We sell snap-together robot kits for children of eight and up to toy chains, which review their range every year and drop kits that come back broken. We need a new kit for the range: a motor-driven jumping robot that stands on track-shaped feet.

1. Volume: 50,000 kits a year.
2. Jumping: on fresh cells both feet leave the table by at least 25 mm, at least once every two seconds, and each jump takes the robot forward.
3. Size: standing as the instructions will show it, at any moment of its cycle, no more than 90 mm wide, 100 mm long and 150 mm high. No more than 150 g with cells.
4. Supply: 4.5 V from three AAA cells (IEC LR03, up to 10.5 mm across, 43.3 to 44.5 mm long). It still jumps when they are down to 1.0 V each.
5. Building: a child puts it together from at most 15 pieces, by hand. Pieces that time the jump cannot go on wrongly. Feet come off at a pull of 20 N or less.
6. The child can change the forward lean, and it stays as set.
7. Indoor use up to 35 °C. Holding a moving part, or turning it by hand, must neither break nor overheat anything.
8. Once switched off, it must not jump by itself.
9. Toy rules EN 71-1 and EN IEC 62115. The cells sit behind a cover that needs a tool, and whatever holds the cover stays with it. A reversed cell does nothing.
10. Range fit: heads go on a plug of 13.3 by 9 mm that stands 8 mm above the body. Other limbs of the range hang from two lugs under the body, 7.4 mm wide, 2.5 mm thick and 14.4 mm over their outer faces.
11. The maker is a small plastics moulder. Its moulds take one side slide at most, and assembly is by hand, with soldering only at the bench.

# The design

**What a 25 mm jump asks**

To rise 25 mm the robot must leave the table at √(2 × 9.81 × 0.025) = 0.7 m/s. A crank with a 13 mm stroke at 40 rpm moves at only 4.2 rad/s × 6.5 mm = 27 mm/s, so a crank alone never leaves the table. The work has to be stored slowly and let go at once.

**Snail cams against rubber**

The body slides on two legs. Four rubber bands, two a side, pull it up, and a snail cam on each side pushes it down against a peg at the top of the leg. When the cam's step passes the peg, the bands throw the body up. At the end of its travel it takes legs and feet along.

A band of 50 mm flat length is a loop of 100 mm. It is stretched to about 175 mm cocked and 149 mm released. With eight strands of 2.25 mm² and a shear modulus of 0.43 MPa, that gives 11 N and 8 N for all four. Over 13 mm they store 9.5 N × 13 mm = 0.12 J. With a body of about 100 g in a robot of about 132 g, the lossless jump is near 60 mm. I expect some 35 mm after friction and rubber losses.

The cam rises from 15.3 to 28.6 mm radius over half a turn, at 5 mm a radian, and eases off near the top as the bands tighten. Behind the nose is a hollow of 5 mm radius, so the 4.6 mm radius peg falls free.

**Legs between housing and cam**

Each leg is a bar 5.4 mm thick with two slots. A tube on the housing runs in the lower slot and the cam's hub in the upper one. The lower slot's end stops the jump against the tube while the hub still has 4 mm of slot left, so the blow stays out of cams and gears. The tube also carries the bands. 5.5 N at 14 mm from its root makes about 1 MPa.

I split the housing left and right. A front and back split would lay both hollow tubes across the draw. To keep them whole it would need two slides, against the one allowed. Split this way, tubes, bearings and gear-pin bores all lie along the draw.

**Where three cells fit**

Laid across, cells and contacts take 48.5 mm. The cams start 19.5 mm from the middle, so a box that wide would stand in their path. Upright and side by side, the box is 34.4 mm wide and passes inside the cams with 2.3 mm to spare. In front of the body the cells sit about 31 mm ahead of the ankles, over the 60 mm flat of the tread. The forward lean of 19 degrees turns each jump into a hop.

**298 to 1 beside the motor**

Cocking needs about 11 N × (5 mm slope + 0.2 × 25 mm friction) = 0.11 N m at the cams. A 130-size motor gives 1.1 mN m at its rating. A worm of 19 to 1 and spur stages of 36/11, 23/12 and 25/10 make 298 to 1. At an estimated efficiency of 0.43 that is 1.1 × 298 × 0.43 = 141 N mm. Without the last stage it would be 119 to 1 and some 60 N mm, too little. An all-spur train at 3.3 a stage would need five stages, and nothing in it would hold the bands.

At 11,800 rpm the cams turn 40 times a minute. With the cells at 1.0 V, behind 3.3 ohm in all, the stalled motor draws 0.91 A and gives 2.5 × (0.91 − 0.2) × 298 × 0.43 = 227 N mm, twice the need.

The motor stands upright, and its 20.1 mm can sets the case's inside width of 20.8 mm. The second gear idles on the cam shaft to save a pin. The first and third run on 2 mm steel pins. The cam shaft turns in plain bores of the shells. There 5.5 N from the cam and up to some 10 N from the last mesh, on 8.4 by 3.1 mm, make about 0.6 MPa.

**A clutch for held cams**

A child will hold a cam. The last gear is therefore a drum with twelve notches, and the left coupler inside it has three sprung pawls. They should slip at 0.25 to 0.3 N m, and between about 0.17 and 0.35 N m over moulding tolerances, always above the 0.11 N m of cocking. At 0.35 N m the last mesh carries 350 / 8.75 = 40 N over 7.8 mm of tooth. With a form factor of about 0.26 that is 40 / (7.8 × 0.7 × 0.26) = 28 MPa. When a hand turns the cams ahead of the gear, the pawls ride over long ramps. The clutch lies ahead of the shaft, so slipping never puts one cam out of step with the other.

**One way on, by hand**

- The shaft's square ends lack one corner, so each coupler has one position.
- The couplers' outer ends have two unlike flats, which refuse the other side's cam. A sprung tongue snaps into the cam's hub.
- The foot goes on 40 splines, so the lean changes in steps of 9 degrees. Two hooks hold it, at an estimated 14 N.
- One foot and one leg serve both sides, which saves two moulds.
- The head snaps on the given plug.

**Materials**

At 50,000 a year every plastic piece is injection moulded. Housing, head, legs and feet are ABS with walls mostly between 1 and 1.6 mm. Worm, idler, output gear, couplers and cams are acetal. Worm wheel and third gear are nylon, so that no gear meshes with its own material. The shaft is headed from 4 mm wire, and the contacts are stamped from steel strip and nickel plated.

**Cells, leads and fuse**

One moulded tray carries contacts, switch, cover nut and plus lead. At each plus end, shoulders beside or below the cell's pip let only the pip reach the plate, so a reversed cell stays dead. The cover hooks in below and has one M2 screw, waisted so that it stays in its hole. Three leads join cells, switch, a resettable fuse (0.65 A hold, 1.3 A trip), a thermal cut-out and motor. None crosses a moving joint. The cut-out lies against the front flat of the motor's can, with one leg soldered to the motor's tag. It opens at 77 °C, below the 90 °C or so at which ABS softens, and closes again once it has cooled.

**Order of building**

Tray and motor are soldered on the bench. The right shell lies on its side and the pins are pressed in. Cam shaft, tray, motor, gears and clutch drop in from above. The left shell finds pins and journal by funnels, and five screws close it. The child adds legs, cams, feet, head and bands. Cells are changed through the cover alone.

**Against the brief**

- Jump of 25 mm, moving forward: to be tested; about 35 mm expected.
- Rate: met, one jump in 1.5 s, or 1.7 s with 0.54 A of cocking current through 3.3 ohm, against 2 s.
- Size: met, 78 mm wide, and 90 mm long and 135 mm high when released. The limits are 90, 100 and 150 mm. One spline further forward makes it longer than 100 mm.
- Mass: met by estimate. My budget was 115 g; the pieces add up to about 132 g of the 150 g allowed.
- Cells at 1.0 V: met by calculation, 227 N mm for a need of 110, with fewer jumps a minute.
- Cell sizes: met. 10.5 mm cells lie 10.6 mm apart, and the springs (6.2 mm free) fill the 2.8 to 4 mm that are left lengthwise.
- Pieces: met, 12 of at most 15. Cams cannot be mixed up, but a child can set the two feet on different splines. Foot and leg need a mark for that, which isn't in the model yet.
- Foot pull: to be tested.
- Lean: met, in 9 degree steps.
- Held or turned parts: a single tooth load is met by calculation, 28 MPa where moist nylon yields at some 45. Fatigue from repeated slipping, and the output gear's 0.9 mm rim between teeth and notches, are still to be worked out, clutch torque to be tested. Heat is the weak spot, also to be tested. On new cells the clutch slips and the motor runs on at about 270 / (298 × 0.43 × 2.5) + 0.2 = 1.0 A. On tired cells it may stall at 3.0 / 3.3 = 0.9 A. Both lie below the fuse's trip current, so with the fuse alone the motor would warm until someone switched off. The thermal cut-out answers to the can's heat, whatever the current. It must be tested with the cams held at 35 °C, on new and on tired cells, and in long jumping at 35 °C, which it should not cut short.
- No jump when off: to be tested. The worm's lead angle of 5.7 degrees needs a friction of about 0.1, and the motor's drag helps.
- Cover, captive screw, reversed cell: met. The cross-recessed screw's 2 mm thread can't drop through its 1.7 mm hole, and a reversed cell stops 0.5 mm short of the contact. The rest of both toy standards is to be tested.
- Plug and lugs: met, as given, except for the plug's height. It is 8 mm above the case, but 7.4 mm above the 0.6 mm plinth that the head rests on. The plinth must go, or the plug grow by 0.6 mm.
- One slide a mould, soldering at the bench: met. Head, cams, couplers and worm take one slide each.

design.py (build123d, millimetres) builds the pieces and their assembly, and ends with product, the parts list, where each made piece names the folder of its shop programs. Its other words: bodies: what moves as one, the first standing still; joins: how the copies of a body hold; joints: a tree, each at 0 in the pose drawn; holds_by: the pair that keeps a setting, or hand, or load; stops: copies that meet at the end of a range; couples: gears, screws, belts and cables; followers: pushed along until they touch; springs: their two ends; cables: drawn only; order: each copy with the way it comes from, and how far; show: about six seconds of the product at work; limbs: a latch, tab or flap that bends as part of its piece; yearly: how many are made in a year; spec: the ratings, loads, sizes and flows of such a product; drives: what moves each axis. Part 1 of 2:

FILE: design.py
"""Hopping robot kit: two snail cams cock the torso between slotted legs, and rubber bands throw it up."""

from functools import cache
from math import acos, asin, atan2, cos, degrees, hypot, pi, radians, sin, sqrt, tan

from build123d import *


# Torso, head and legs are drawn upright and cocked: x to the robot's left, y to its back,
# z up the leg from the ankle axis. The feet lean them forward.
LEAN = 19
DRAFT = 0.6
SEAT_DRAFT = 0.55  # in bores and on plugs
WALL = 1.2
GRIP = 0.04  # a side, on the motor's knurl and the nut
PRESS, PIN_PRESS = 0.02, 0.015  # a side, on smooth steel: in acetal, in ABS
LEAD_IN = 0.4
FIT = 0.1  # a side, on plugs and bearings
PLAY = 0.2  # end play of gears, room past the cams' barbs, gap round the cover
VESTIGE, WELL_R = 0.5, 0.9  # how far a pin gate may stand proud, and the well that sinks it below a running face

# Feet
HEEL_R, TOE_R, FOOT_SPAN, FOOT_W, FOOT_X = 13.6, 9.1, 60, 14.4, 32
CROWN, TREAD_WALL, FOOT_WEB = 2.5, 1.6, 1
HEEL_HUB_R, TOE_HUB_R, TOE_BORE_R, TOE_HUB_SUNK = 9.6, 3.9, 2.4, 1.7
GROOVES, GROOVE_W, GROOVE_DEPTH, GROOVE_GAP, FIRST_GROOVE = 30, 2.1, 0.6, 2, 2.8
SPLINES, SPLINE_ROOT_R, SPLINE_TIP_R, SPLINE_L = 40, 7.3, 7.9, 6
HOOK_HOLE_R = 3

# Legs
LEG_X, LEG_T, ANKLE_R, LEG_TOP_R = 16.5, 5.4, 9.1, 7.5
LEG_BLEND, PEG_BLEND = 0.35, 0.9
LEG_RIM, SLOT_RIM, LEG_RECESS, ANKLE_BORE_R, ANKLE_STEP, STUB_BORE_R, STUB_R = 1.4, 1.1, 2.1, 6.6, 3, 6.1, 8.2
ANKLE_RECESS = 0.4  # the inner face is nearly full where the leg is bent most
STUB_WEB, HOOK_W, HOOK_T, HOOK_BARB = 6, 2.6, 1.35, 0.5
HOOK_ROOT, HOOK_CATCH = STUB_WEB + WALL, FOOT_X + FOOT_WEB / 2 - LEG_X
PEG_Z, PEG_R, PEG_BORE_R, PEG_END, PEG_DRAFT = 96.6, 4.6, 3.3, 29.7, 0.8
TUBE_Z, TUBE_R, TUBE_BORE_R = 25.5, 4.8, 3.1
SLOT_R, STROKE, OVERTRAVEL, UPPER_SLOT_TOP = 5, 13, 0.4, 80.3
BAND_X, BAND_W, BAND_T = (25.7, 27), 1.2, 1.1

# Cams
CAM_Z, CAM_X, CAM_T, CAM_RIM, CAM_CORING = 63.4, 19.5, 3.5, 1.4, 1.2
CAM_RISE_FROM, CAM_RISE_TO, CAM_NOSE_AT, CAM_HOLLOW_R = 270, 90, 88.5, 5
CAM_LIFT = [0, 0.5, 1.75, 3.05, 4.35, 5.65, 6.95, 8.25, 9.55, 10.8, 11.9, 12.8, 13.3]  # every 15 degrees; it eases off as the bands tighten
CAM_TOP_R = PEG_Z - PEG_R - CAM_Z
CAM_BASE_R = CAM_TOP_R - CAM_LIFT[-1]
CAM_HUB_R, CAM_WINDOW = 4.8, 1.35
HEARTS, WAFFLE_AT, WAFFLE_DEPTH, WAFFLE_STEP = 5, (-2.3, -0.4), 1, 0.25
WAFFLE_PITCH, WAFFLE_BAR, WAFFLE_BORDER, LOBE_R, LOBE_AT = 1.45, 1, 0.7, 3.3, (10.2, 2.7)

# Housing
CASE_X, CASE_BOTTOM, CASE_TOP, NECK_Y, CHIN_Y, CASE_R, CASE_EDGE_R = 11.6, 13.9, 83.8, -14.5, -16.6, 3, 2.4
CASE_BACK = 17.5
CASE_IN = CASE_X - WALL
PAD_X, RAIL_Y, RAIL_W = 13.5, 7.3, 1  # the bosses and rails that the legs slide on
TUBE_FOOT_R, TUBE_FOOT_T = 7, 0.9
BOX_Y, BOX_R, BOX_FLAT, BOX_BOTTOM, BOX_TOP, BOX_END_R, BOX_WALL = -16.5, 6.5, 10.7, 19.3, 78.4, (5, 6), 1.2
SEAM_Y, SEAM_Z, SEAM_R = -16.8, 25.3, 3
PLUG_X, PLUG_Y, PLUG_H, PLINTH_Y = 6.65, 4.5, 8, 5.9
CATCH_W, CATCH_T, CATCH_SLIT, CATCH_Z, CATCH_BARB = 4.2, 0.9, 0.9, 90.3, 0.55
LUG_X, LUG_T, LUG_W, LUG_RIB, LUG_BOTTOM = 4.7, 2.5, 7.4, 1.8, 5.5
FRONT_SCREWS = [(-RAIL_Y, z) for z in (17.2, 47.6, 78.4)]
BACK_SCREWS = [(14, z) for z in (17.5, 62)]
SCREWS = FRONT_SCREWS + BACK_SCREWS
SCREW_D, SCREW_L, SCREW_SEAT, HEAD_ROOM_R, BOSS_R, PAD_R, WEB = 2.2, 16, 11.3, 2.25, 2.2, 3.2, 1.8
DOWELS, DOWEL_R, DOWEL_L = [(-1.6, 16.8), (-1.8, 80.8)], 1, 2.5
RIB, TRAY_RIBS, BAFFLE_Z, BUTTRESS_Y = 1, [(28, 32), (38, 42), (52, 57), (68.5, 70.5)], 44, -16.3
COVER_SCREW_Z, COVER_SEAT_Y, COVER_SCREW_L = 75.1, -19.4, 10
TAB_W, TAB_T, TAB_REACH = 3, 1.2, 1.2

# Head
EYE_Y, EYE_Z, CAN_RIM, CAN_SKIRT = -35, 108.7, 1.3, 2.3
BIG_CAN = dict(x=-11.4, r=9.3, rim=10, band=10, length=26.8, beads=[(5.7, 6), (18.2, 5)])
SMALL_CAN = dict(x=9, r=6.8, rim=7.3, band=7.2, length=19.8, beads=[(3.9, 8)])
BEAD_PITCH, CAN_BAND, BRIDGE_BOTTOM, BRIDGE_TOP, BRIDGE_BLEND = 0.9, (-24, -18), 102.5, 113.5, 2
NECK_W, NECK_D, NECK_BOTTOM, NECK_TOP, NECK_R = 19.2, 12.6, 84.4, 100, 3.6
SPINE_W, SPINE_BOTTOM, SPINE_TOP, GUSSET_Z, GUSSET_BLEND = 2.8, 98, 107, 92.6, 0.8

# Gear train, greased at teeth, pins, journals and clutch
MODULE, FINE_MODULE, SHIFT, DEDENDUM, ROOT_FILLET, BACKLASH = 0.7, 0.5, 0.3, 1.4, 0.3, 0.2
WORM_D, WORM_L, WORM_WHEEL = 5, 6.5, 19
FIRST, SECOND, LAST = (11, 36), (12, 23), (10, 25)  # teeth of pinion and wheel; the worm and the first stage have the fine module
CLOSE = 0.1  # the centres stand closer by the play that the load takes up
RATIO = WORM_WHEEL * FIRST[1] / FIRST[0] * SECOND[1] / SECOND[0] * LAST[1] / LAST[0]
FIRST_AT, THIRD_AT = 267, 57  # where the pins stand round the cam shaft
FIRST_CENTRES, CENTRES = FINE_MODULE * sum(FIRST) / 2 - CLOSE, MODULE * sum(LAST) / 2 - CLOSE
PIN_1 = (FIRST_CENTRES * cos(radians(FIRST_AT)), CAM_Z + FIRST_CENTRES * sin(radians(FIRST_AT)))
PIN_2 = (CENTRES * cos(radians(THIRD_AT)), CAM_Z + CENTRES * sin(radians(THIRD_AT)))
FIRST_X, IDLER_X, THIRD_X, OUTPUT_X = (1.2, -1.2, -3.2, -6.1), (-5.9, -3.4, -3.4, 1.4), (-3.2, 1.4, 1.4, 9.4), (1.6, 9.6)
IDLER_CORING, THIRD_CORING = (3.8, 7, 1.3), (2.6, 5.3, 3)  # ring grooves in the wheels: two radii and the depth
PIN_D, PIN_L, PIN_BOSS_R, PIN_PAD_R, LAND = 2, 24, 2, 2.4, 6.5
FIRST_GATE_R, OUTPUT_GATE_R, OUTPUT_GATE_TOOTH = 2.8, 6.5, 12

# Cam shaft, couplers and slip clutch
SHAFT_D, SQUARE, SQUARE_EDGE, SQUARE_CORNER = 4, 3, 0.2, 0.9
SHAFT_X = (-11.1, IDLER_X[0] - PLAY, OUTPUT_X[0], OUTPUT_X[0] + LAND)  # right end, the two shoulders, left end
COUPLER_END, FLANGE_R, JOURNAL_R, THRUST_X, DRIVE_R, DRIVE_FLATS = 21, 5.4, 4.2, CASE_IN - PLAY, 3.5, (2.3, 2.9)
TONGUE_ROOT, TONGUE_W, TONGUE_T, TONGUE_SLOT, TONGUE_BARB, TONGUE_CATCH = 12.1, 4.6, 1.7, 0.75, 0.55, 78
TONGUE_FLOOR = TONGUE_T + TONGUE_SLOT - DRIVE_R + FIT / 2
COUPLER_TIP = COUPLER_END - PLAY - VESTIGE  # its gate stays clear of the floor of the cam's socket
DRUM_R, DRUM_WEB, NOTCHES, PAWLS, PAWL_H, PAWL_LAND, PAWL_END, RAMP_END = 6, 1.2, 12, 3, 0.6, 4, 8, 26
CLUTCH_X, CLUTCH_HUB_R, SPOKE_W, ARM_SWEEP, ARM_T = (OUTPUT_X[0] + DRUM_WEB + FIT, 9.8), 3.2, 1.9, 88, (1.6, 1.05, 1)  # an arm's root, middle and tip

# Motor (size 130 can), switch, cells (IEC LR03, AAA) and contacts
MOTOR_Y, MOTOR_Z = PIN_1[0] + (FINE_MODULE * WORM_WHEEL + WORM_D) / 2 - CLOSE, 45.7
MOTOR_D, MOTOR_FLATS, MOTOR_L, MOTOR_NOSE_R, MOTOR_TAIL_R, MOTOR_SHAFT_L = 20.1, 15.1, 25, 3.1, 5, 9.4
MOTOR_RPM = 11800  # under its rated load
WORM_Z = MOTOR_Z + 2.4
TAG_X, TAG_Z, TAG_L = 4, MOTOR_Z - MOTOR_L + 1.6, 2.5
CUTOUT_SIZE, CUTOUT_X, CUTOUT_RISE, CUTOUT_LEG = (3.9, 5.8, 1.2), 4.5, 2.2, 1.1  # beside the capacitor; its height over the tag, and how far its legs stand out from the can
SWITCH_Y, SWITCH_Z, SWITCH_SIZE, KNOB, KNOB_L, THROW = -11.8, 16.4, (11, 4.2, 4), 2.6, 5.8, 3
SWITCH_PIN_Z = SWITCH_Z + SWITCH_SIZE[2] + 1.7
FUSE_D, FUSE_T, FUSE_Y, FUSE_Z = 9.7, 3, -5.8, 29.5
CELL_D, CELL_L, CELL_PITCH, TRAY_Z = 10.3, 44.3, 10.6, 48.7
FLOOR_Y, FLOOR_T, FLOOR_X, END_WALL, END_WALL_H = -11.1, 1.2, 10.1, 1.1, 7
TRAY_BACK, SADDLE_PITCH = FLOOR_Y + FLOOR_T, 14
WIRE_D, GROOVE_X, WIRE_GROOVE_L, WIRE_GROOVE_DEPTH = 1, CELL_PITCH / 2, 42, 1.5
STRIP_T, CONTACT_W, CONTACT_H, CONTACT_RELIEF, CONTACT_CORNER_R = 0.3, 6.3, 6.9, 2.1, 0.3
STUD_Y, STUD_D, STUD_H = 4.5, 2, 0.6  # the boss that the plus pip bears on, and that centres a spring
LIP_T, LIP_GAP, PIP_GAP, SHOULDER_H = 1.05, 5.2, 4.2, 2.8  # the pip of an LR03 is at most 3.8 across and at least 0.8 high
BARB = [(3.6, 0), (4.8, 0.1), (5.2, 0.1), (5.2, 0)]  # along the plate's edge, and out from it
SOLDER_TAG = (2.1, 1.4, 3.2)  # from the cell's axis to its far edge, width, length
SPRING_D, SPRING_WIRE, SPRING_COILS, SPRING_FREE, SPRING_L = 4.8, 0.4, 2.5, 6.2, 3  # 4.1 N on a cell of 44.5, 2.4 N on one of 43.3
BAY = (CELL_L + SPRING_L + STUD_H) / 2 + STRIP_T
TRAY_END = [(FLOOR_X, FLOOR_Y), (FLOOR_X, FLOOR_Y - 0.7), (14.65, BOX_Y + 2.4), (14.6, FLOOR_Y - END_WALL_H)]
NUT_Y, NUT_AF, NUT_T, WAIST_L = -11.6, 4, 1.6, 6


# ---------------------------------------------------------------- shapes that several pieces use


def side(x):
    """The sketch plane across the robot at x; its axes are y and z."""
    return Plane.YZ.offset(x)


def front(y):
    """The sketch plane at y that faces forward; its axes are x and z."""
    return Plane.XZ.offset(-y)


def polar(r, angle, centre=(0, 0)):
    return centre[0] + r * cos(radians(angle)), centre[1] + r * sin(radians(angle))


def drawn(sketch, height, angle=DRAFT):
    """A sketch extruded along its normal with draft: it narrows on the way, or widens if the angle is negative."""
    with BuildPart() as part:
        for face in sketch.faces():
            way = face.normal_at() * (1 if height > 0 else -1)
            prism = Solid.extrude(face, way * abs(height))
            walls = [f for f in prism.faces() if abs(f.normal_at().dot(way)) < 0.5]
            add(prism.draft(walls, Plane(face.center(), z_dir=way), angle))
    return part.part


def belt(plane, a, ra, b, rb):
    """The outline of a belt round two circles."""
    way = degrees(atan2(b[1] - a[1], b[0] - a[0]))
    wrap = degrees(acos((ra - rb) / hypot(b[0] - a[0], b[1] - a[1])))
    with BuildSketch(plane) as outline:
        with BuildLine():
            ThreePointArc(polar(ra, way + wrap, a), polar(ra, way + 180, a), polar(ra, way - wrap, a))
            Line(polar(ra, way - wrap, a), polar(rb, way - wrap, b))
            ThreePointArc(polar(rb, way - wrap, b), polar(rb, way, b), polar(rb, way + wrap, b))
            Line(polar(rb, way + wrap, b), polar(ra, way + wrap, a))
        make_face()
    return outline.sketch


def outline_of(plane, corners, radius=0):
    """A polygon on a plane, with rounded corners if a radius is given."""
    turning = sum(p[0] * q[1] - q[0] * p[1] for p, q in zip(corners, corners[1:] + corners[:1]))
    with BuildSketch(plane) as outline:
        Polygon(*(corners if turning > 0 else corners[::-1]), align=None)
        if radius:
            fillet(outline.vertices(), radius)
    return outline.sketch


def oblong(plane, a0, a1, b0, b1, radius=0):
    return outline_of(plane, [(a0, b0), (a1, b0), (a1, b1), (a0, b1)], radius)


def discs(plane, centres, radius):
    with BuildSketch(plane) as outline:
        with Locations(*centres):
            Circle(radius)
    return outline.sketch


def spline_outline(x, grow=0, turn=0):
    """The ankle's serration."""
    pitch = 360 / SPLINES
    tooth = [(SPLINE_ROOT_R, -0.38), (SPLINE_TIP_R, -0.12), (SPLINE_TIP_R, 0.12), (SPLINE_ROOT_R, 0.38)]
    return outline_of(side(x), [polar(r + grow, turn + pitch * (k + part)) for k in range(SPLINES) for r, part in tooth])


def drive_outline(plane, grow=0):
    """A coupler's end. Its two unlike flats take a cam in one position only, and not the cam of the other side"""
    top, ahead = DRIVE_FLATS
    with BuildSketch(plane) as outline:
        Circle(DRIVE_R + grow)
        with Locations((-ahead - grow, top + grow)):
            Rectangle(3 * DRIVE_R, 3 * DRIVE_R, align=(Align.MIN, Align.MAX), mode=Mode.INTERSECT)
    return outline.sketch


def funnel(x, centres, radius, way):
    """The lead-in of bores that open at x and run that way along it."""
    with BuildPart() as cones:
        with Locations(*[Plane((x, y, z), z_dir=(way, 0, 0)) for y, z in centres]):
            Cone(radius + LEAD_IN, radius - 0.3, LEAD_IN + 0.3, align=(Align.CENTER, Align.CENTER, Align.MIN))
    return cones.part


def gate_well(x, at, way):
    """The well round a pin gate in the face at x, sunk that way along it"""
    return drawn(discs(side(x), [at], WELL_R), way * VESTIGE, 10)


# ---------------------------------------------------------------- feet and legs

TOE = (-FOOT_SPAN, TOE_R - HEEL_R)


def tread_grooves():
    """The cutters of the tread blocks on one side, evenly spaced round the track."""
    track = belt(side(0), (0, 0), HEEL_R, TOE, TOE_R).face().outer_wire()
    start = track.param_at_point((0, -FIRST_GROOVE, -HEEL_R))
    middle, cutters = Vector(0, TOE[0] / 2, TOE[1] / 2), []
    for k in range(GROOVES):
        place = (start + k / GROOVES) % 1
        at, out = track @ place, (track % place).cross(Vector(1, 0, 0))
        out = out if out.dot(at - middle) > 0 else -out
        across = Vector(cos(radians(CROWN)), 0, 0) - out * sin(radians(CROWN))
        floor = Plane(at - out * GROOVE_DEPTH, across, out + Vector(tan(radians(CROWN)), 0, 0))
        groove = belt(floor, (GROOVE_GAP - 0.1, 0), GROOVE_W / 2 - 0.15, (FOOT_W / 2 + 1, 0), GROOVE_W / 2 + 0.05)
        cutters.append(drawn(groove, 2 * GROOVE_DEPTH, -10))
    return cutters


@cache
def make_foot():
    """A rigid track, alike on both sides, so that it serves left and right. Origin: the ankle axis."""
    face_x, crown = FOOT_W / 2, FOOT_W / 2 * tan(radians(CROWN))
    heel, toe, depth = HEEL_R - crown, TOE_R - crown, (FOOT_W - FOOT_WEB) / 2
    with BuildPart() as foot:
        add(drawn(belt(side(0), (0, 0), HEEL_R, TOE, TOE_R), face_x, CROWN))
        fillet(foot.faces().sort_by(Axis.X)[-1].edges(), 0.4)
        with BuildSketch(side(face_x), mode=Mode.PRIVATE) as pockets:
            add(belt(Plane.XY, (0, 0), heel - TREAD_WALL, TOE, toe - TREAD_WALL))
            Circle(heel + 0.1, mode=Mode.SUBTRACT)
            with Locations(TOE):
                Circle(toe + 0.1, mode=Mode.SUBTRACT)
            fillet(pockets.vertices(), 1)
            Circle(heel - TREAD_WALL)
            with Locations(TOE):
                Circle(toe - TREAD_WALL)
        add(drawn(pockets.sketch, -depth), mode=Mode.SUBTRACT)
        fillet([e for f in foot.faces().filter_by(Axis.X).group_by(Axis.X)[1] for e in f.edges()], 0.5)
        add(drawn(discs(side(FOOT_WEB / 2), [(0, 0)], HEEL_HUB_R), depth))
        add(drawn(discs(side(FOOT_WEB / 2), [TOE], TOE_HUB_R), depth - TOE_HUB_SUNK))
        add(drawn(discs(side(FOOT_WEB / 2), [TOE], TOE_BORE_R), depth, -DRAFT), mode=Mode.SUBTRACT)
        rims = ShapeList(wire for f in foot.faces().filter_by(Axis.X) if f.center().X > FOOT_WEB for wire in f.wires())
        fillet([e for wire in rims.sort_by(SortBy.LENGTH)[:-1] for e in wire.edges()], 0.35)
        add(drawn(spline_outline(face_x, turn=LEAN), -depth, SEAT_DRAFT), mode=Mode.SUBTRACT)
        extrude(discs(side(0), [(0, 0)], HOOK_HOLE_R), amount=FOOT_WEB, mode=Mode.SUBTRACT)  # for the leg's hooks
        add(tread_grooves(), mode=Mode.SUBTRACT)
        mirror(about=Plane.YZ)
    return foot.part


LOWER_SLOT = (TUBE_Z - OVERTRAVEL, TUBE_Z + STROKE - (SLOT_R - TUBE_R))  # its upper end stops the jump
UPPER_SLOT = (CAM_Z - OVERTRAVEL, UPPER_SLOT_TOP)


def leg_recess(way, start_z, depth):
    """The sunk panels of one face of the leg, between its rim and the rims of ankle, slots and peg, with blended floors."""
    with BuildSketch(side(way * LEG_T / 2)) as panels:
        add(belt(Plane.XY, (0, 0), ANKLE_R - LEG_RIM, (0, PEG_Z), LEG_TOP_R - LEG_RIM))
        Circle(STUB_R + 0.1, mode=Mode.SUBTRACT)
        for low, high in (LOWER_SLOT, UPPER_SLOT):
            add(belt(Plane.XY, (0, low), SLOT_R + SLOT_RIM, (0, high), SLOT_R + SLOT_RIM), mode=Mode.SUBTRACT)
        for low, high in ((-ANKLE_R, start_z), (UPPER_SLOT[0] - 3, UPPER_SLOT[1] + 3.5)):  # where the rims run together
            add(oblong(Plane.XY, -ANKLE_R, ANKLE_R, low, high), mode=Mode.SUBTRACT)
        with Locations((0, PEG_Z)):
            Circle(PEG_R + 0.02, mode=Mode.SUBTRACT)
    with BuildPart() as recess:
        extrude(panels.sketch, amount=depth, dir=(-way, 0, 0))
        floors = lambda: recess.faces().filter_by(Axis.X).group_by(Axis.X)[0 if way > 0 else -1]
        if depth > PEG_BLEND:
            fillet(floors().sort_by(Axis.Z)[-1].inner_wires()[0].edges(), PEG_BLEND)
        fillet([e for f in floors() for e in f.edges() if not e.is_closed], LEG_BLEND)
    return recess.part


def hook_pair(section):
    """A section (x, radius) turned about the ankle axis and cut down to an upper and a lower finger."""
    with BuildPart() as pair:
        revolve(outline_of(Plane.XY, section), Axis.X)
        add(drawn(oblong(side(STUB_WEB - 1), -HOOK_W / 2, HOOK_W / 2, -STUB_R, STUB_R), FOOT_W), mode=Mode.INTERSECT)
    return pair.part


def ankle_hooks():
    """They snap through the foot's web, and their ramps let go at a pull of about 14 N"""
    shank, crest, tip = HOOK_HOLE_R - FIT, HOOK_HOLE_R + HOOK_BARB, HOOK_CATCH + 1.4
    return hook_pair([(STUB_WEB + 0.5, shank - 0.1 - HOOK_T), (tip, shank - 1.05), (tip, shank - 0.15), (HOOK_CATCH + 0.6, crest),
                      (HOOK_CATCH + 0.4, crest), (HOOK_CATCH, shank), (STUB_WEB + 0.5, shank - 0.1)])


def hook_windows(lap=0):
    """The room under the barbs, through which the mould reaches them"""
    shank, crest = HOOK_HOLE_R - FIT - lap, HOOK_HOLE_R + HOOK_BARB
    return hook_pair([(STUB_WEB - 0.5, shank - 0.15), (HOOK_CATCH + lap, shank - 0.05), (HOOK_CATCH + 0.5, crest - 0.05), (STUB_WEB - 0.5, crest + 1.3)])


@cache
def make_leg():
    """A ribbed bar with two slots, the band peg and the splined stub with its hooks. Origin: the ankle axis, in mid thickness."""
    half, shoulder = LEG_T / 2, FOOT_X - FOOT_W / 2 - LEG_X
    end = shoulder + SPLINE_L
    with BuildPart() as leg:
        add(drawn(belt(side(0), (0, 0), ANKLE_R, (0, PEG_Z), LEG_TOP_R), half, 1))
        for low, high in (LOWER_SLOT, UPPER_SLOT):
            add(drawn(belt(side(0), (0, low), SLOT_R, (0, high), SLOT_R), half, -1), mode=Mode.SUBTRACT)
        fillet(leg.faces().sort_by(Axis.X)[-1].edges(), 0.35)
        mirror(about=Plane.YZ)
        for way, start_z, depth in ((1, 5.5, LEG_RECESS), (-1, 6.5, ANKLE_RECESS), (-1, LOWER_SLOT[1], LEG_RECESS)):
            add(leg_recess(way, start_z, depth), mode=Mode.SUBTRACT)
        add(drawn(discs(side(half), [(0, PEG_Z)], PEG_R + 0.02), PEG_END - LEG_X - half, PEG_DRAFT))
        fillet(leg.faces().sort_by(Axis.X)[-1].edges(), 0.5)
        add(drawn(discs(side(half), [(0, 0)], STUB_R), shoulder - half))
        add(drawn(spline_outline(shoulder, -FIT), SPLINE_L, SEAT_DRAFT))
        with BuildSketch(Plane.XZ):  # lead-in on the splines
            Polygon((end - 1, SPLINE_TIP_R + 0.2), (end + 0.5, SPLINE_ROOT_R - 0.55), (end + 0.5, SPLINE_TIP_R + 0.2), align=None)
        revolve(axis=Axis.X, mode=Mode.SUBTRACT)
        add(drawn(discs(side(-half), [(0, 0)], ANKLE_BORE_R), ANKLE_STEP), mode=Mode.SUBTRACT)
        add(drawn(discs(side(-half), [(0, 0)], STUB_BORE_R), half + STUB_WEB), mode=Mode.SUBTRACT)
        add(drawn(discs(side(end), [(0, 0)], STUB_BORE_R), HOOK_ROOT - end), mode=Mode.SUBTRACT)
        add(hook_windows(), mode=Mode.SUBTRACT)
        add(ankle_hooks())
        add(drawn(discs(side(-half), [(0, PEG_Z)], PEG_BORE_R), half + PEG_END - LEG_X - WALL), mode=Mode.SUBTRACT)
    return leg.part


BAND_LOW, BAND_HIGH = TUBE_Z - TUBE_R - BAND_T, PEG_Z + PEG_R + BAND_T


@cache
def make_band():
    """A rubber band as it lies round tube and peg, cocked; along z from its lower end."""
    middle = sum(BAND_X) / 2
    tube = TUBE_R - (middle - LEG_X) * tan(radians(DRAFT))
    peg = PEG_R - (middle - CAM_X - 1) * tan(radians(PEG_DRAFT))
    low, high = (0, TUBE_Z - BAND_LOW), (0, PEG_Z - BAND_LOW)
    with BuildPart() as band:
        extrude(belt(side(0), low, tube + BAND_T, high, peg + BAND_T), amount=BAND_W / 2, both=True)
        extrude(belt(side(0), low, tube, high, peg), amount=BAND_W / 2, both=True, mode=Mode.SUBTRACT)
        fillet(band.edges().filter_by(Axis.X, reverse=True), 0.25)
    return band.part


# ---------------------------------------------------------------- cams


def cam_outline(inset=0):
    """Base circle, spiral, nose, and the hollow that lets the peg fall."""
    base_r, top_r, hollow_r = CAM_BASE_R - inset, CAM_TOP_R - inset, CAM_HOLLOW_R + inset
    nose_r, step = (top_r - base_r - 2 * hollow_r) / 2, (CAM_RISE_TO - CAM_RISE_FROM) / (len(CAM_LIFT) - 1)
    rise = [polar(base_r + lift, CAM_RISE_FROM + k * step) for k, lift in enumerate(CAM_LIFT)]
    nose, hollow = polar(top_r - nose_r, CAM_NOSE_AT), polar(base_r + hollow_r, CAM_NOSE_AT)
    top, neck, foot = (polar(r, CAM_NOSE_AT) for r in (top_r, top_r - 2 * nose_r, base_r))
    with BuildSketch(side(0)) as outline:
        with BuildLine():
            Spline(*rise, tangents=[polar(1, CAM_RISE_FROM - 90), polar(1, CAM_RISE_TO - 90)], tangent_scalars=(1, 1))
            ThreePointArc(rise[-1], polar(top_r, (CAM_RISE_TO + CAM_NOSE_AT) / 2), top)
            ThreePointArc(top, polar(nose_r, CAM_NOSE_AT - 90, nose), neck)
            ThreePointArc(neck, polar(hollow_r, CAM_NOSE_AT + 90, hollow), foot)
            ThreePointArc(foot, polar(base_r, 0), rise[0])
        make_face()
    return outline.sketch


def cam_coring():
    """The sunk inner face. The leg slides on the rim and on a land round the hub; the nose stays solid."""
    with BuildPart() as coring:
        extrude(cam_outline(CAM_RIM), amount=CAM_CORING, dir=(1, 0, 0))
        extrude(discs(side(0), [(0, 0)], CAM_HUB_R + 1.5), amount=CAM_CORING, mode=Mode.SUBTRACT)
        extrude(discs(side(0), [polar(CAM_TOP_R - CAM_RIM, CAM_NOSE_AT)], CAM_HOLLOW_R), amount=CAM_CORING, mode=Mode.SUBTRACT)
    return coring.part


def heart_outline(grow=0):
    """One heart of the waffle, with its point toward the origin."""
    point, r = (WAFFLE_BAR / 2 - grow) / sin(pi / HEARTS), LOBE_R + grow
    reach = hypot(LOBE_AT[0] - point, LOBE_AT[1])
    angle = degrees(atan2(LOBE_AT[1], LOBE_AT[0] - point) + asin(r / reach))
    with BuildSketch() as heart:
        with BuildLine():
            flank = PolarLine((point, 0), sqrt(reach**2 - r**2), angle)
            ThreePointArc(flank @ 1, polar(r, 30, LOBE_AT), (LOBE_AT[0] + sqrt(r**2 - LOBE_AT[1] ** 2), 0))
            mirror(about=Plane.XZ)
        make_face()
    return heart.sketch


def waffle_studs():
    """The rows of pyramids in one heart, standing on z = 0."""
    heart = heart_outline().face()
    a, b = (Vector(*polar(WAFFLE_PITCH, way * 180 / HEARTS)) for way in (1, -1))
    point = Vector(WAFFLE_BAR / 2 / sin(pi / HEARTS) + 0.1, 0)
    base = [(a + b) * 0.46, (a - b) * 0.46, (a + b) * -0.46, (a - b) * -0.46]
    with BuildPart() as pyramid:
        add(outline_of(Plane.XY, [(p.X, p.Y) for p in base]))
        add(outline_of(Plane.XY.offset(WAFFLE_DEPTH - WAFFLE_STEP), [(p.X / 6, p.Y / 6) for p in base]))
        loft(ruled=True)
    spots = [point + a * (i + 0.5) + b * (j + 0.5) for i in range(9) for j in range(9)]
    return [Pos(s) * pyramid.solid() for s in spots if all(heart.is_inside(s + p * 1.05) for p in base)]


def cam_window(reach):
    """The window in the hub that the coupler's tongue snaps into"""
    with BuildPart() as window:
        extrude(oblong(Plane.XY, -CAM_WINDOW, 0, -TONGUE_W / 2 - PLAY, TONGUE_W / 2 + PLAY), amount=-reach)
        extrude(drive_outline(side(0), FIT), amount=-CAM_WINDOW, mode=Mode.SUBTRACT)
    return window.part


@cache
def make_left_cam():
    """Origin: the cam shaft's axis, on the inner face of the plate."""
    hub_l = CAM_X - PAD_X - 0.3 - PLAY  # it ends short of the coupler's shoulder, so that the barb drops in
    waffle = Plane((CAM_T - WAFFLE_DEPTH, *WAFFLE_AT), (0, -1, 0), (1, 0, 0))
    hearts = [waffle.location * Rot(0, 0, 360 * k / HEARTS) for k in range(HEARTS)]
    with BuildPart() as cam:
        extrude(cam_outline(), amount=CAM_T, dir=(1, 0, 0))
        fillet(cam.edges().group_by(Axis.X)[0] + cam.edges().group_by(Axis.X)[-1], 0.4)
        add(cam_coring(), mode=Mode.SUBTRACT)
        add(drawn(discs(side(0), [(0, 0)], CAM_HUB_R), -hub_l))
        chamfer(cam.faces().sort_by(Axis.X)[0].edges(), 0.3)
        add([drive_outline(side(-hub_l), FIT + LEAD_IN), drive_outline(side(2 * LEAD_IN - hub_l), FIT)])
        loft(ruled=True, mode=Mode.SUBTRACT)
        extrude(drive_outline(side(-hub_l), FIT), amount=COUPLER_END - CAM_X + hub_l, mode=Mode.SUBTRACT)
        add(cam_window(CAM_HUB_R + 1), mode=Mode.SUBTRACT)
        with BuildSketch(waffle.offset(WAFFLE_DEPTH)):
            Circle(LOBE_AT[0] + LOBE_R / 2 + 0.3)
            with PolarLocations(0, HEARTS):
                add(heart_outline(WAFFLE_BORDER))
        extrude(amount=-WAFFLE_STEP, mode=Mode.SUBTRACT)
        with BuildSketch(waffle):
            with PolarLocations(0, HEARTS):
                add(heart_outline())
        extrude(amount=WAFFLE_DEPTH, mode=Mode.SUBTRACT)
        studs = waffle_studs()
        add([place * stud for place in hearts for stud in studs])
    return cam.part


@cache
def make_right_cam():
    with BuildPart() as cam:
        mirror(make_left_cam(), about=Plane.YZ)
    return cam.part


# ---------------------------------------------------------------- housing


def gear_case(inset=0):
    """The left half of the gear case, or of the room in it."""
    corners = [(CHIN_Y + inset, CASE_BOTTOM + inset), (CASE_BACK - inset, CASE_BOTTOM + inset), (CASE_BACK - inset, CASE_TOP - inset), (NECK_Y + inset, CASE_TOP - inset)]
    with BuildPart() as case:
        add(drawn(outline_of(side(0), corners, CASE_R - inset), CASE_X - inset))
        fillet(case.faces().sort_by(Axis.X)[-1].edges(), CASE_EDGE_R - inset)
    return case.part


def battery_box(inset=0, lean=DRAFT):
    """The left half of the battery box, or of the room in it: flat over the middle cell, round about the outer one."""
    r, rise = BOX_R - inset, BOX_FLAT * tan(radians(lean))
    with BuildSketch(side(BOX_FLAT)) as outline:
        add(oblong(Plane.XY, BOX_Y - r, BOX_Y + r, BOX_BOTTOM + inset, BOX_TOP - inset))
        fillet(outline.vertices().group_by(Axis.Y)[0], BOX_END_R[0] - inset)
        fillet(outline.vertices().group_by(Axis.Y)[-1], BOX_END_R[1] - inset)
    section = outline.sketch
    with BuildPart() as box:
        if rise:
            add(drawn(section, -BOX_FLAT, -lean))
        else:
            extrude(section, amount=-BOX_FLAT)
        revolve(split(section, Plane.XZ.offset(-BOX_Y), mode=Mode.PRIVATE), Axis((BOX_FLAT, BOX_Y, 0), (0, 0, 1)), 180)
    return box.part


def cover_opening(gap=0):
    """What the cover takes of the battery box's left half."""
    return drawn(oblong(side(0), BOX_Y - 3 * BOX_R, SEAM_Y - gap, SEAM_Z + gap, BOX_TOP + 2 * SEAM_R, SEAM_R), 3 * BOX_FLAT, -DRAFT)


@cache
def shell_room():
    """The room in one shell, with the hollow of the head plug and the slot for the switch."""
    with BuildPart() as room:
        add(gear_case(WALL))
        add(battery_box(BOX_WALL))
        add(drawn(oblong(side(0), WALL - PLUG_Y, PLUG_Y - WALL, CASE_TOP, CASE_TOP + PLUG_H - WALL, 0.5), PLUG_X - WALL))
        slot = oblong(side(0), SWITCH_Y - KNOB / 2 - PLAY, SWITCH_Y + KNOB / 2 + PLAY, CASE_BOTTOM - 1, SWITCH_Z)
        add(drawn(slot, (KNOB + THROW) / 2 + PLAY))
        with BuildSketch(front(BOX_Y + 1)):  # way for the tray's screw post
            with Locations((0, COVER_SCREW_Z)):
                Circle(2.1)
            split(bisect_by=Plane.YZ)
        extrude(amount=-4)
    return room.part


def head_plug(grow=0):
    """The plug that carries the head, and its socket: it tapers upward, and sideways from the seam."""
    x, y, ridge = PLUG_X + grow, PLUG_Y + grow, PLUG_X * tan(radians(DRAFT))
    corners = [(x, -y), (x, y), (0, y + ridge), (-x, y), (-x, -y), (0, -y - ridge)]
    return drawn(outline_of(Plane.XY.offset(CASE_TOP - 1), corners), PLUG_H + 1, SEAT_DRAFT)


def lug_outline(x):
    return oblong(side(x), -LUG_W / 2, LUG_W / 2, LUG_BOTTOM, CASE_BOTTOM + WALL + 2, 2)


def lug_rib_outline(x):
    return oblong(side(x), -1, 1, LUG_BOTTOM + 1.2, CASE_BOTTOM + WALL + 2, 0.8)


def from_wall(outline, x):
    """A rib or boss inside a shell, drawn at its free end x and growing toward the side wall."""
    return drawn(outline.moved(Pos(x, 0, 0)), CASE_IN + 0.6 - x, -DRAFT)


@cache
def shell_body():
    """What both shells share, drawn as the left one."""
    wall = side(0)
    with BuildPart() as plug:
        add(head_plug())
        chamfer(plug.faces().sort_by(Axis.Z)[-1].edges(), 0.6)
        split(bisect_by=Plane.YZ)
    with BuildPart() as lug:  # takes the limbs of the other robots of the series
        add(drawn(lug_outline(LUG_X), LUG_T))
        fillet(lug.faces().sort_by(Axis.X)[-1].edges(), 0.6)
    with BuildPart() as shell:
        add(gear_case())
        add(battery_box())
        fillet([e for e in shell.edges(Select.NEW) if e.center().X > 0.1], 1.2)
        for y, z in SCREWS:
            add(drawn(discs(side(PAD_X), [(y, z)], PAD_R), CASE_X - CASE_EDGE_R - PAD_X, -DRAFT))
            if (y, z) in FRONT_SCREWS[::2]:  # the middle one stands against the battery box
                fillet([e for e in shell.edges(Select.NEW) if z > CAM_Z or e.center().X > CASE_X - FIT], 0.8)
        for y in (-RAIL_Y, RAIL_Y):
            rail = oblong(side(PAD_X), y - RAIL_W / 2, y + RAIL_W / 2, FRONT_SCREWS[0][1], FRONT_SCREWS[-1][1], 0.4)
            add(drawn(rail, CASE_IN - PAD_X, -DRAFT))
        add(drawn(discs(side(PAD_X - PLAY), [PIN_1, PIN_2], PIN_PAD_R), CASE_IN - PAD_X + PLAY, -DRAFT))
        add(drawn(oblong(side(0), -PLINTH_Y, PLINTH_Y, CASE_TOP - 1, NECK_BOTTOM), PLUG_X + FIT))
        add([plug.part, lug.part])
        add(drawn(lug_rib_outline(LUG_X + 1), -1 - LUG_RIB))
        add(drawn(discs(side(PAD_X), [(0, CAM_Z)], JOURNAL_R + 1.6), CASE_IN - PAD_X, -DRAFT))
        add(drawn(discs(side(CASE_X + TUBE_FOOT_T), [(0, TUBE_Z)], TUBE_FOOT_R), -TUBE_FOOT_T - 0.5, -DRAFT))
        add(drawn(discs(side(CASE_IN), [(0, TUBE_Z)], TUBE_R + (LEG_X - CASE_IN) * tan(radians(DRAFT))), PEG_END - CASE_IN))
        add(drawn(discs(side(PEG_END), [(0, TUBE_Z)], TUBE_BORE_R), CASE_X - PEG_END), mode=Mode.SUBTRACT)
        fillet(shell.faces().sort_by(Axis.X)[-1].outer_wire().edges(), 0.5)
        add(shell_room(), mode=Mode.SUBTRACT)
        add(cover_opening(), mode=Mode.SUBTRACT)
        # screw bosses, the seats of motor and tray, and the rib that shuts in the nut
        add(from_wall(discs(wall, SCREWS, BOSS_R), 0))
        with BuildPart():  # webs join the back bosses to the walls
            for (y, z), low in zip(BACK_SCREWS, (CASE_BOTTOM, BACK_SCREWS[1][1] - WEB)):
                add(from_wall(oblong(wall, y - WEB, CASE_BACK, low, z + WEB), 0))
            add(gear_case(WALL / 2), mode=Mode.INTERSECT)
        add(from_wall(oblong(wall, TRAY_BACK + FIT, TRAY_BACK + FIT + 1.5, COVER_SCREW_Z - 1.6, COVER_SCREW_Z + 2.4), 1.3))
        for z, t, r in ((MOTOR_Z + 0.15, RIB, MOTOR_NOSE_R), (MOTOR_Z - MOTOR_L - 0.15, -1.3, MOTOR_TAIL_R)):
            with BuildPart():
                add(from_wall(oblong(wall, MOTOR_Y - r - 1.2, CASE_BACK - WALL + 0.5, *sorted((z, z + t))), 0))
                with Locations((0, MOTOR_Y, z)):
                    Cylinder(r + FIT / 2, 4, mode=Mode.SUBTRACT)
        # the baffle keeps the motor from turning, and the slack of its leads out of the gears
        flat, (y, z) = MOTOR_Y - MOTOR_FLATS / 2 - PLAY, FRONT_SCREWS[1]
        add(from_wall(outline_of(wall, [(y, z - 1.5), (flat, BAFFLE_Z), (flat, BAFFLE_Z + RIB), (y, z - 1.5 + RIB)]), 0))
        for low, high in TRAY_RIBS:
            add(from_wall(oblong(wall, TRAY_BACK + FIT, TRAY_BACK + FIT + RIB, low, high), CASE_IN - 1.8))
        add(buttresses())
        extrude(discs(side(CASE_IN), [(0, CAM_Z)], JOURNAL_R + FIT), amount=PAD_X - CASE_IN, mode=Mode.SUBTRACT)
        add(funnel(CASE_IN, [(0, CAM_Z)], JOURNAL_R + FIT, 1), mode=Mode.SUBTRACT)
    return shell.part


def buttresses():
    """The ribs behind the tray's end walls, which lead the push of the cells' springs into the housing"""
    reach = BAY + END_WALL + 0.15
    with BuildPart() as ribs:
        for x, low, high in ((0, BOX_BOTTOM, TRAY_Z - reach), (2.4, TRAY_Z + reach, BOX_TOP)):
            add(drawn(oblong(side(x), BUTTRESS_Y, BUTTRESS_Y + 0.9, low, high), BOX_FLAT + BOX_R - x, -SEAT_DRAFT))
        add(battery_box(BOX_WALL / 2), mode=Mode.INTERSECT)
    return ribs.part


def pin_bosses(ends):
    """The bosses that carry the two gear pins, ending at the given distances from the middle"""
    with BuildPart() as bosses:
        for at, x in zip((PIN_1, PIN_2), ends):
            add(from_wall(discs(side(0), [at], PIN_BOSS_R), x))
    return bosses.part


def pin_bores(ends, diameter, floor):
    """Their blind bores: a straight land at the floor, draft above it, and a funnel at the mouth"""
    with BuildPart() as bores:
        for at, x in zip((PIN_1, PIN_2), ends):
            add(bore(diameter, floor, x).moved(Pos(0, *at)))
            add(funnel(x, [at], diameter / 2 + FIT / 2, 1))
    return bores.part


def catch_notch(reach):
    """The cut in the head plug that frees the catch"""
    half = CATCH_W / 2 + CATCH_SLIT
    return drawn(oblong(side(0), -half, half, CASE_TOP + 0.1, CASE_TOP + PLUG_H + 1), reach)


def head_catch():
    """It snaps into the neck's window, and its ramp lets go at a pull of about 15 N"""
    face, top = PLUG_X - FIT, CASE_TOP + PLUG_H - FIT
    section = [(face - CATCH_T, CASE_TOP), (face, CASE_TOP), (face, CATCH_Z), (face + CATCH_BARB, CATCH_Z + 0.3),
               (face + CATCH_BARB, CATCH_Z + 0.5), (face, top), (face - CATCH_T, top)]
    with BuildPart() as catch:
        extrude(outline_of(Plane.XZ, section), amount=CATCH_W / 2, both=True)
    return catch.part


@cache
def make_left_shell():
    """It closes over pins, dowels and journal, each of which finds a funnel."""
    ends = FIRST_X[0] + PLAY, THIRD_X[-1] + PLAY
    with BuildPart() as shell:
        add(shell_body())
        add(pin_bosses(ends))
        add(pin_bores(ends, PIN_D + 0.06, PIN_L / 2 + PLAY), mode=Mode.SUBTRACT)
        add(drawn(discs(side(SCREW_SEAT), SCREWS, HEAD_ROOM_R), PAD_X - SCREW_SEAT, -DRAFT), mode=Mode.SUBTRACT)
        add(drawn(discs(side(SCREW_SEAT), SCREWS, SCREW_D / 2 + FIT), -SCREW_SEAT, -SEAT_DRAFT), mode=Mode.SUBTRACT)
        add(from_wall(discs(side(0), DOWELS, PIN_BOSS_R), 0))
        add(drawn(discs(side(0), DOWELS, DOWEL_R + FIT), CASE_IN, SEAT_DRAFT), mode=Mode.SUBTRACT)
        add(funnel(0, DOWELS, DOWEL_R + FIT, 1), mode=Mode.SUBTRACT)
    return shell.part


@cache
def make_right_shell():
    """The gear pins are pressed into it, and stand square while the gears go on."""
    ends = PLAY - FIRST_X[-1], PLAY - THIRD_X[0]
    with BuildPart() as shell:
        add(shell_body())
        add(pin_bosses(ends))
        add(pin_bores(ends, PIN_D - 2 * PIN_PRESS, PIN_L / 2), mode=Mode.SUBTRACT)
        add(drawn(discs(side(0), SCREWS, 0.4 * SCREW_D), CASE_IN - 0.3, SEAT_DRAFT), mode=Mode.SUBTRACT)
        add(from_wall(discs(side(0), DOWELS, PIN_BOSS_R - 0.15), 0))
        add(drawn(discs(side(PAD_X), SCREWS, HEAD_ROOM_R), SCREW_SEAT - PAD_X), mode=Mode.SUBTRACT)
        extrude(discs(side(0), DOWELS, DOWEL_R), amount=-DOWEL_L)
        chamfer(shell.edges().group_by(Axis.X)[0], 0.3)
        add(catch_notch(PLUG_X + 1), mode=Mode.SUBTRACT)
        add(head_catch())
        mirror(about=Plane.YZ, mode=Mode.REPLACE)
    return shell.part


def cover_room():
    """The left half of the room under the cover, less the boss of its screw."""
    boss = belt(front(COVER_SEAT_Y + BOX_WALL), (0, COVER_SCREW_Z), HEAD_ROOM_R + 0.95, (0, BOX_TOP + 2), HEAD_ROOM_R + 1.05)
    with BuildPart() as room:
        add(battery_box(BOX_WALL, lean=0))
        add(drawn(boss, BOX_R, -DRAFT), mode=Mode.SUBTRACT)
    return room.part


@cache
def make_cover():
    """The battery cover: two tabs hook under the housing's lip, and one screw holds the top."""
    inside = BOX_Y - BOX_R + BOX_WALL
    with BuildPart() as cover:
        add(battery_box(lean=0))
        add(cover_room(), mode=Mode.SUBTRACT)
        add(cover_opening(PLAY / 2), mode=Mode.INTERSECT)
        tab = (CELL_PITCH - TAB_W) / 2, (CELL_PITCH + TAB_W) / 2
        extrude(oblong(front(inside + FIT + TAB_T), *tab, SEAM_Z - TAB_REACH, SEAM_Z + 3), amount=TAB_T)
        extrude(oblong(front(inside + 0.5), *tab, SEAM_Z + PLAY, SEAM_Z + 3), amount=1)
        mirror(about=Plane.YZ)
        recess = belt(front(COVER_SEAT_Y), (0, COVER_SCREW_Z), HEAD_ROOM_R, (0, BOX_TOP + 2), HEAD_ROOM_R + 0.1)
        add(drawn(recess, BOX_R, -1), mode=Mode.SUBTRACT)
        extrude(discs(front(COVER_SEAT_Y), [(0, COVER_SCREW_Z)], 0.85), amount=-2, mode=Mode.SUBTRACT)  # under the thread's size: the screw stays in
    return cover.part


def tray_end(plus):
    """The tray's lower end wall, with slots for one terminal and one bridge. At the cells in plus, the slots' lips are
    shoulders between which only the pip reaches the contact: a cell that lies the wrong way round stays dead"""
    wall, half, slot, back = TRAY_Z - BAY, CONTACT_W / 2, STRIP_T + FIT, front(FLOOR_Y)
    gap = {k: (PIP_GAP if k in plus else LIP_GAP) / 2 for k in (-1, 0, 1)}
    edge = CELL_PITCH + half + 1
    posts = [(-edge, -CELL_PITCH - half), (half - CELL_PITCH, -half), (CELL_PITCH + half, edge)]
    lips = [(-edge, -CELL_PITCH - gap[-1]), (gap[-1] - CELL_PITCH, -gap[0]), (CELL_PITCH + gap[1], edge)]
    shoulder = 0 if 0 in plus else CELL_PITCH  # the bridge has a lip on one side of the pip only, and this one under it
    with BuildPart() as end:
        add(drawn(oblong(back, -edge, edge, wall - END_WALL, wall), END_WALL_H, 0.5))
        for a, b in posts:
            extrude(oblong(back, a, b, wall - 0.5, wall + slot + 0.3), amount=END_WALL_H)
        for a, b in lips:
            add(drawn(oblong(back, a, b, wall + slot, wall + slot + LIP_T), END_WALL_H, 0.5))
        add(drawn(oblong(back, shoulder - LIP_GAP / 2, shoulder + LIP_GAP / 2, wall + slot, wall + slot + LIP_T), SHOULDER_H, 0.5))
        # the corners are cut back to lie inside the round of the battery box
        extrude(outline_of(Plane.XY, TRAY_END + [(-x, y) for x, y in TRAY_END[::-1]]), amount=TRAY_Z, mode=Mode.INTERSECT)
    return end.part


def switch_seat():
    """The room that the switch takes in the tray, with ways for its knob and pins; it is pressed in from behind"""
    length, width, height = SWITCH_SIZE
    floor = front(SWITCH_Y - width / 2)
    with BuildPart() as seat:
        add(drawn(oblong(floor, GRIP - length / 2, length / 2 - GRIP, SWITCH_Z + GRIP, SWITCH_Z + height - GRIP), -width - 1, -SEAT_DRAFT))
        add(drawn(oblong(floor, 1.4 - length / 2, length / 2 - 1.4, CASE_BOTTOM, SWITCH_PIN_Z + 1), -width - 1, -DRAFT))
    return seat.part

def wire_grooves():
    """The grooves in the tray's back, under its two ribs; the left one pinches the plus lead"""
    with BuildPart() as grooves:
        for x in (-GROOVE_X, GROOVE_X):
            mouth = oblong(front(TRAY_BACK), x - WIRE_D / 2 - 0.02, x + WIRE_D / 2 + 0.02, TRAY_Z - WIRE_GROOVE_L / 2, TRAY_Z + WIRE_GROOVE_L / 2)
            add(drawn(mouth, WIRE_GROOVE_DEPTH, 2))
    return grooves.part


@cache
def make_tray():
    """The cells' bed. It walls off the gears and carries contacts, switch, plus lead and the cover's nut, so that all is wired on the bench"""
    turn = Axis((0, 0, TRAY_Z), (0, 1, 0))
    back, low, face = TRAY_BACK, TRAY_Z - BAY - END_WALL, front(FLOOR_Y)
    cheek, nose = SWITCH_SIZE[0] / 2 + FLOOR_T, SWITCH_Y - SWITCH_SIZE[1] / 2 - RIB
    with BuildPart() as tray:
        extrude(oblong(front(back), -FLOOR_X, FLOOR_X, low, 2 * TRAY_Z - low), amount=FLOOR_T)
        add([tray_end(plus=[0]), tray_end(plus=[-1, 1]).rotate(turn, 180)])
        with BuildPart():
            for z in (TRAY_Z - SADDLE_PITCH, TRAY_Z, TRAY_Z + SADDLE_PITCH):
                extrude(oblong(face, -FLOOR_X, FLOOR_X, z - 0.6, z + 0.6), amount=2.8)
            extrude(discs(Plane.XY, [(k * CELL_PITCH, BOX_Y) for k in (-1, 0, 1)], CELL_D / 2 + 0.1), amount=BOX_TOP, mode=Mode.SUBTRACT)
        for x in (-GROOVE_X, GROOVE_X):
            extrude(oblong(face, x - 1.5, x + 1.5, TRAY_Z - WIRE_GROOVE_L / 2 - RIB, TRAY_Z + WIRE_GROOVE_L / 2 + RIB), amount=1.3)
        add(wire_grooves(), mode=Mode.SUBTRACT)
        with BuildSketch(face):  # the marks of plus and minus
            for x, way in ((-8.45, 1), (0, -1), (8.45, 1)):
                with Locations((x, TRAY_Z + way * SADDLE_PITCH / 2), (x, TRAY_Z - way * SADDLE_PITCH / 2)):
                    Rectangle(2.4, 0.7)
                with Locations((x, TRAY_Z + way * SADDLE_PITCH / 2)):
                    Rectangle(0.7, 2.4)
        extrude(amount=-0.2, mode=Mode.SUBTRACT)
        notch = oblong(front(back), -CELL_PITCH, SOLDER_TAG[0] + 0.15 - CELL_PITCH, TRAY_Z - BAY, TRAY_Z - BAY + STRIP_T + FIT)  # for a solder tag
        extrude(notch + notch.rotate(turn, 180), amount=FLOOR_T, mode=Mode.SUBTRACT)
        with BuildPart():
            add(drawn(oblong(front(back), -cheek, cheek, SWITCH_Z - RIB, SWITCH_Z + SWITCH_SIZE[2] + RIB), back - nose))
            chamfer(edges().group_by(Axis.Y)[0].sort_by(Axis.Z)[0], 1.2)  # clears the corner of the housing
            for way in (1, -1):
                extrude(oblong(front(back), *sorted((way * (cheek - 2.2), way * (cheek - FIT))), SWITCH_Z + SWITCH_SIZE[2], low + 0.5), amount=2.5)
            add(switch_seat(), mode=Mode.SUBTRACT)
        add(drawn(discs(front(back), [(0, COVER_SCREW_Z)], 3.3), back - NECK_Y - WALL - 0.1))
        add(drawn(discs(front(back), [(0, COVER_SCREW_Z)], 2.03), back - COVER_SEAT_Y - BOX_WALL))
        add(drawn(discs(front(COVER_SEAT_Y), [(0, COVER_SCREW_Z)], 1.05), COVER_SEAT_Y - back, -0.5), mode=Mode.SUBTRACT)
        with BuildSketch(front(NUT_Y)):
            with Locations((0, COVER_SCREW_Z)):
                RegularPolygon(NUT_AF / 2 - GRIP, 6, major_radius=False)
        extrude(amount=NUT_Y - back, mode=Mode.SUBTRACT)
    return tray.part


# ---------------------------------------------------------------- head


def can_outline(can):
    """Half the section of a tin can: two rims, a band, and rows of beads."""
    r, length = can["r"], can["length"]
    band = [y - EYE_Y for y in CAN_BAND]
    points = [(can["rim"], CAN_RIM - 0.3), (r + 0.15, CAN_RIM + 0.2), (r + 0.15, 3), (r, 3.2)]
    for start, count in can["beads"]:
        for k in range(count):
            y = start + k * BEAD_PITCH
            points += [(r, y - 0.25), (r - 0.2, y), (r, y + 0.25)]
    points += [(r, band[0] - 0.15), (can["band"], band[0] + 0.15), (can["band"], band[1] - 0.15), (r, band[1] + 0.15)]
    if length - band[1] > 6:
        points += [(r, length - 3.2), (r + 0.15, length - 3), (r + 0.15, length - CAN_RIM - 0.2)]
    else:
        points += [(r, length - CAN_RIM - 0.2)]
    points += [(can["rim"], length - CAN_RIM + 0.3)]
    points = [(0, -1), (can["rim"], -1), *sorted(points, key=lambda p: p[1]), (can["rim"], length + 1), (0, length + 1)]
    return outline_of(Plane((can["x"], EYE_Y, EYE_Z)), points)


def tin_can(can):
    """A solid can, whose flat ends lean by the draft."""
    with BuildPart() as tin:
        revolve(can_outline(can), Axis((can["x"], 0, EYE_Z), (0, 1, 0)))
        for y, way in ((EYE_Y, 1), (EYE_Y + can["length"], -1)):
            split(bisect_by=Plane((0, y, EYE_Z), z_dir=(0, way, tan(radians(DRAFT)))))
        ends = tin.faces().sort_by(Axis.Y)
        fillet(ends[0].edges() + ends[-1].edges(), 0.4)
    return tin.part


def can_section(can, inner_skirt):
    """What is cored out of a can from below, seen from the front."""
    x, r, wide, low = can["x"], can["r"] - WALL, can["rim"] + 0.2, EYE_Z - can["rim"] - 1
    way = -1 if x > 0 else 1
    near = (x + way * sqrt(r**2 - max(inner_skirt, 0) ** 2), EYE_Z + max(inner_skirt, 0))
    with BuildSketch(front(0)) as section:
        with BuildLine():
            ThreePointArc(near, (x, EYE_Z + r), (x - way * r, EYE_Z))
            Polyline((x - way * r, EYE_Z), (x - way * (r + 0.05), EYE_Z - CAN_SKIRT), (x - way * wide, EYE_Z - CAN_SKIRT), (x - way * wide, low), (x + way * wide, low), (x + way * wide, EYE_Z + inner_skirt), (near[0] + way * 0.05, EYE_Z + inner_skirt), near)
        make_face()
    return section.sketch


def head_coring():
    """The pockets under the cans, between their end discs and two ribs."""
    a, b = CAN_BAND
    with BuildPart() as coring:
        for can, skirt in ((BIG_CAN, 2), (SMALL_CAN, -CAN_SKIRT)):
            with BuildPart():
                extrude(can_section(can, skirt), amount=-EYE_Y, dir=(0, -1, 0))
                with BuildSketch(side(0)):
                    for y0, y1 in ((EYE_Y + CAN_RIM + 0.1, a), (a + WALL, b - WALL), (b, EYE_Y + can["length"] - CAN_RIM - 0.1)):
                        lean = 12 * tan(radians(DRAFT))
                        Polygon((y0 - lean, EYE_Z - 12), (y1 + lean, EYE_Z - 12), (y1 - lean, EYE_Z + 12), (y0 + lean, EYE_Z + 12), align=None)
                extrude(amount=25, both=True, mode=Mode.INTERSECT)
        under_bridge = oblong(Plane.XY.offset(BRIDGE_TOP - WALL), BIG_CAN["x"], SMALL_CAN["x"], a + WALL + 0.04, b - WALL - 0.04)
        add(drawn(under_bridge, SPINE_BOTTOM - BRIDGE_TOP + WALL, -DRAFT))
    return coring.part


def neck_window(reach):
    """The window in the right of the neck that the plug's catch snaps into"""
    with BuildPart() as window:
        extrude(oblong(side(0), -CATCH_W / 2 - 0.3, CATCH_W / 2 + 0.3, CATCH_Z, CASE_TOP + PLUG_H), amount=-reach)
        add(head_plug(FIT / 2), mode=Mode.SUBTRACT)
    return window.part


@cache
def make_head():
    """Two tin cans, a bridge, a spine and the neck block, in one moulding that is cored from below."""
    (a, b), ceiling = CAN_BAND, BRIDGE_TOP - 0.5
    with BuildPart() as block:
        add(drawn(oblong(Plane.XY.offset(NECK_TOP), -NECK_W / 2, NECK_W / 2, -NECK_D / 2, NECK_D / 2, NECK_R), NECK_BOTTOM - NECK_TOP, 1))
        fillet(block.faces().sort_by(Axis.Z)[-1].edges(), 1)
    with BuildPart() as spine:
        corners = [(a + 0.8, SPINE_BOTTOM), (-11, SPINE_BOTTOM), (-NECK_D / 2 + 0.3, GUSSET_Z), (-NECK_D / 2 + 1.2, GUSSET_Z), (-NECK_D / 2 + 1.2, NECK_TOP - 1), (-1, NECK_TOP - 1), (-9.5, SPINE_TOP - 1.8), (-11, SPINE_TOP), (b - 0.6, SPINE_TOP), (b - 0.6, ceiling), (a + 0.6, ceiling)]
        extrude(outline_of(side(0), corners), amount=SPINE_W, both=True)
        add(drawn(oblong(Plane.XY.offset(ceiling), -SPINE_W / 2, SPINE_W / 2, EYE_Y, 0), GUSSET_Z - ceiling), mode=Mode.INTERSECT)
    with BuildPart() as stem:
        add(block.part)
        add(spine.part)
        fillet([e for e in stem.edges(Select.NEW) if e.length > SPINE_W + 1 and e.center().Y < 0.5 - NECK_D / 2], GUSSET_BLEND)
    with BuildPart() as head:
        add([tin_can(BIG_CAN), tin_can(SMALL_CAN)])
        bridge = oblong(Plane.XY.offset(EYE_Z), BIG_CAN["x"], SMALL_CAN["x"], a + 0.2, b - 0.2)
        add(drawn(bridge, BRIDGE_TOP - EYE_Z))
        fillet([e for e in head.edges(Select.NEW) if e.bounding_box().min.Z > BRIDGE_TOP - FIT], BRIDGE_BLEND)
        add(drawn(bridge, BRIDGE_BOTTOM - EYE_Z))
        add(head_coring(), mode=Mode.SUBTRACT)
        add(stem.part)
        # the socket for the housing's plug
        add(head_plug(FIT / 2), mode=Mode.SUBTRACT)
        add(neck_window(NECK_W), mode=Mode.SUBTRACT)
        room = oblong(Plane.XY.offset(CASE_TOP + PLUG_H), 0.3 - PLUG_X, PLUG_X - 0.3, 0.2 - PLUG_Y, PLUG_Y - 0.2)
        add(drawn(room, NECK_TOP - WALL - CASE_TOP - PLUG_H), mode=Mode.SUBTRACT)
        chamfer(head.faces().sort_by(Axis.Z)[0].inner_wires()[0].edges(), 0.4)
    return head.part


# ---------------------------------------------------------------- gear train


def gear_outline(teeth, shift, x, module=MODULE):
    """Involute teeth of 20 degrees with rounded roots, the first one pointing along y."""
    pitch, alpha = module * teeth / 2, radians(20)
    base, tip, root = pitch * cos(alpha), pitch + module * (1 + shift), pitch - module * (DEDENDUM - shift)
    if shift > 0:
        tip -= 0.05  # keeps a land on the pinions' tips
    thick = module * (pi / 2 + 2 * shift * tan(alpha)) - BACKLASH / 2

    def half_angle(r):
        roll = acos(base / max(r, base))
        return degrees(thick / 2 / pitch + tan(alpha) - alpha - tan(roll) + roll)

    heel, gap = root + ROOT_FILLET * module, 360 / teeth
    start = max(base, heel)
    flank, foot = [start, (start + tip) / 2, tip], half_angle(start)
    with BuildLine() as tooth:
        for way in (-1, 1):
            ThreePointArc(*[polar(r, way * half_angle(r)) for r in flank])
            if heel < start:
                Line(polar(heel, way * foot), polar(start, way * foot))
        Line(polar(tip, -half_angle(tip)), polar(tip, half_angle(tip)))
        ThreePointArc(polar(heel, foot), polar(root, gap / 2), polar(heel, gap - foot))
    with BuildSketch(side(x)) as outline:
        make_face([edge.rotate(Axis.Z, k * gap) for k in range(teeth) for edge in tooth.edges()])
    return outline.sketch


def bore(diameter, start, end):
    """A straight land from start, and a drafted length for the rest of the way to end."""
    way = 1 if end > start else -1
    land = min(abs(end - start), LAND)
    with BuildPart() as hole:
        extrude(discs(side(start), [(0, 0)], diameter / 2), amount=way * land)
        if land < abs(end - start):
            add(drawn(discs(side(start + way * land), [(0, 0)], diameter / 2), end - start - way * land, -SEAT_DRAFT))
    return hole.part
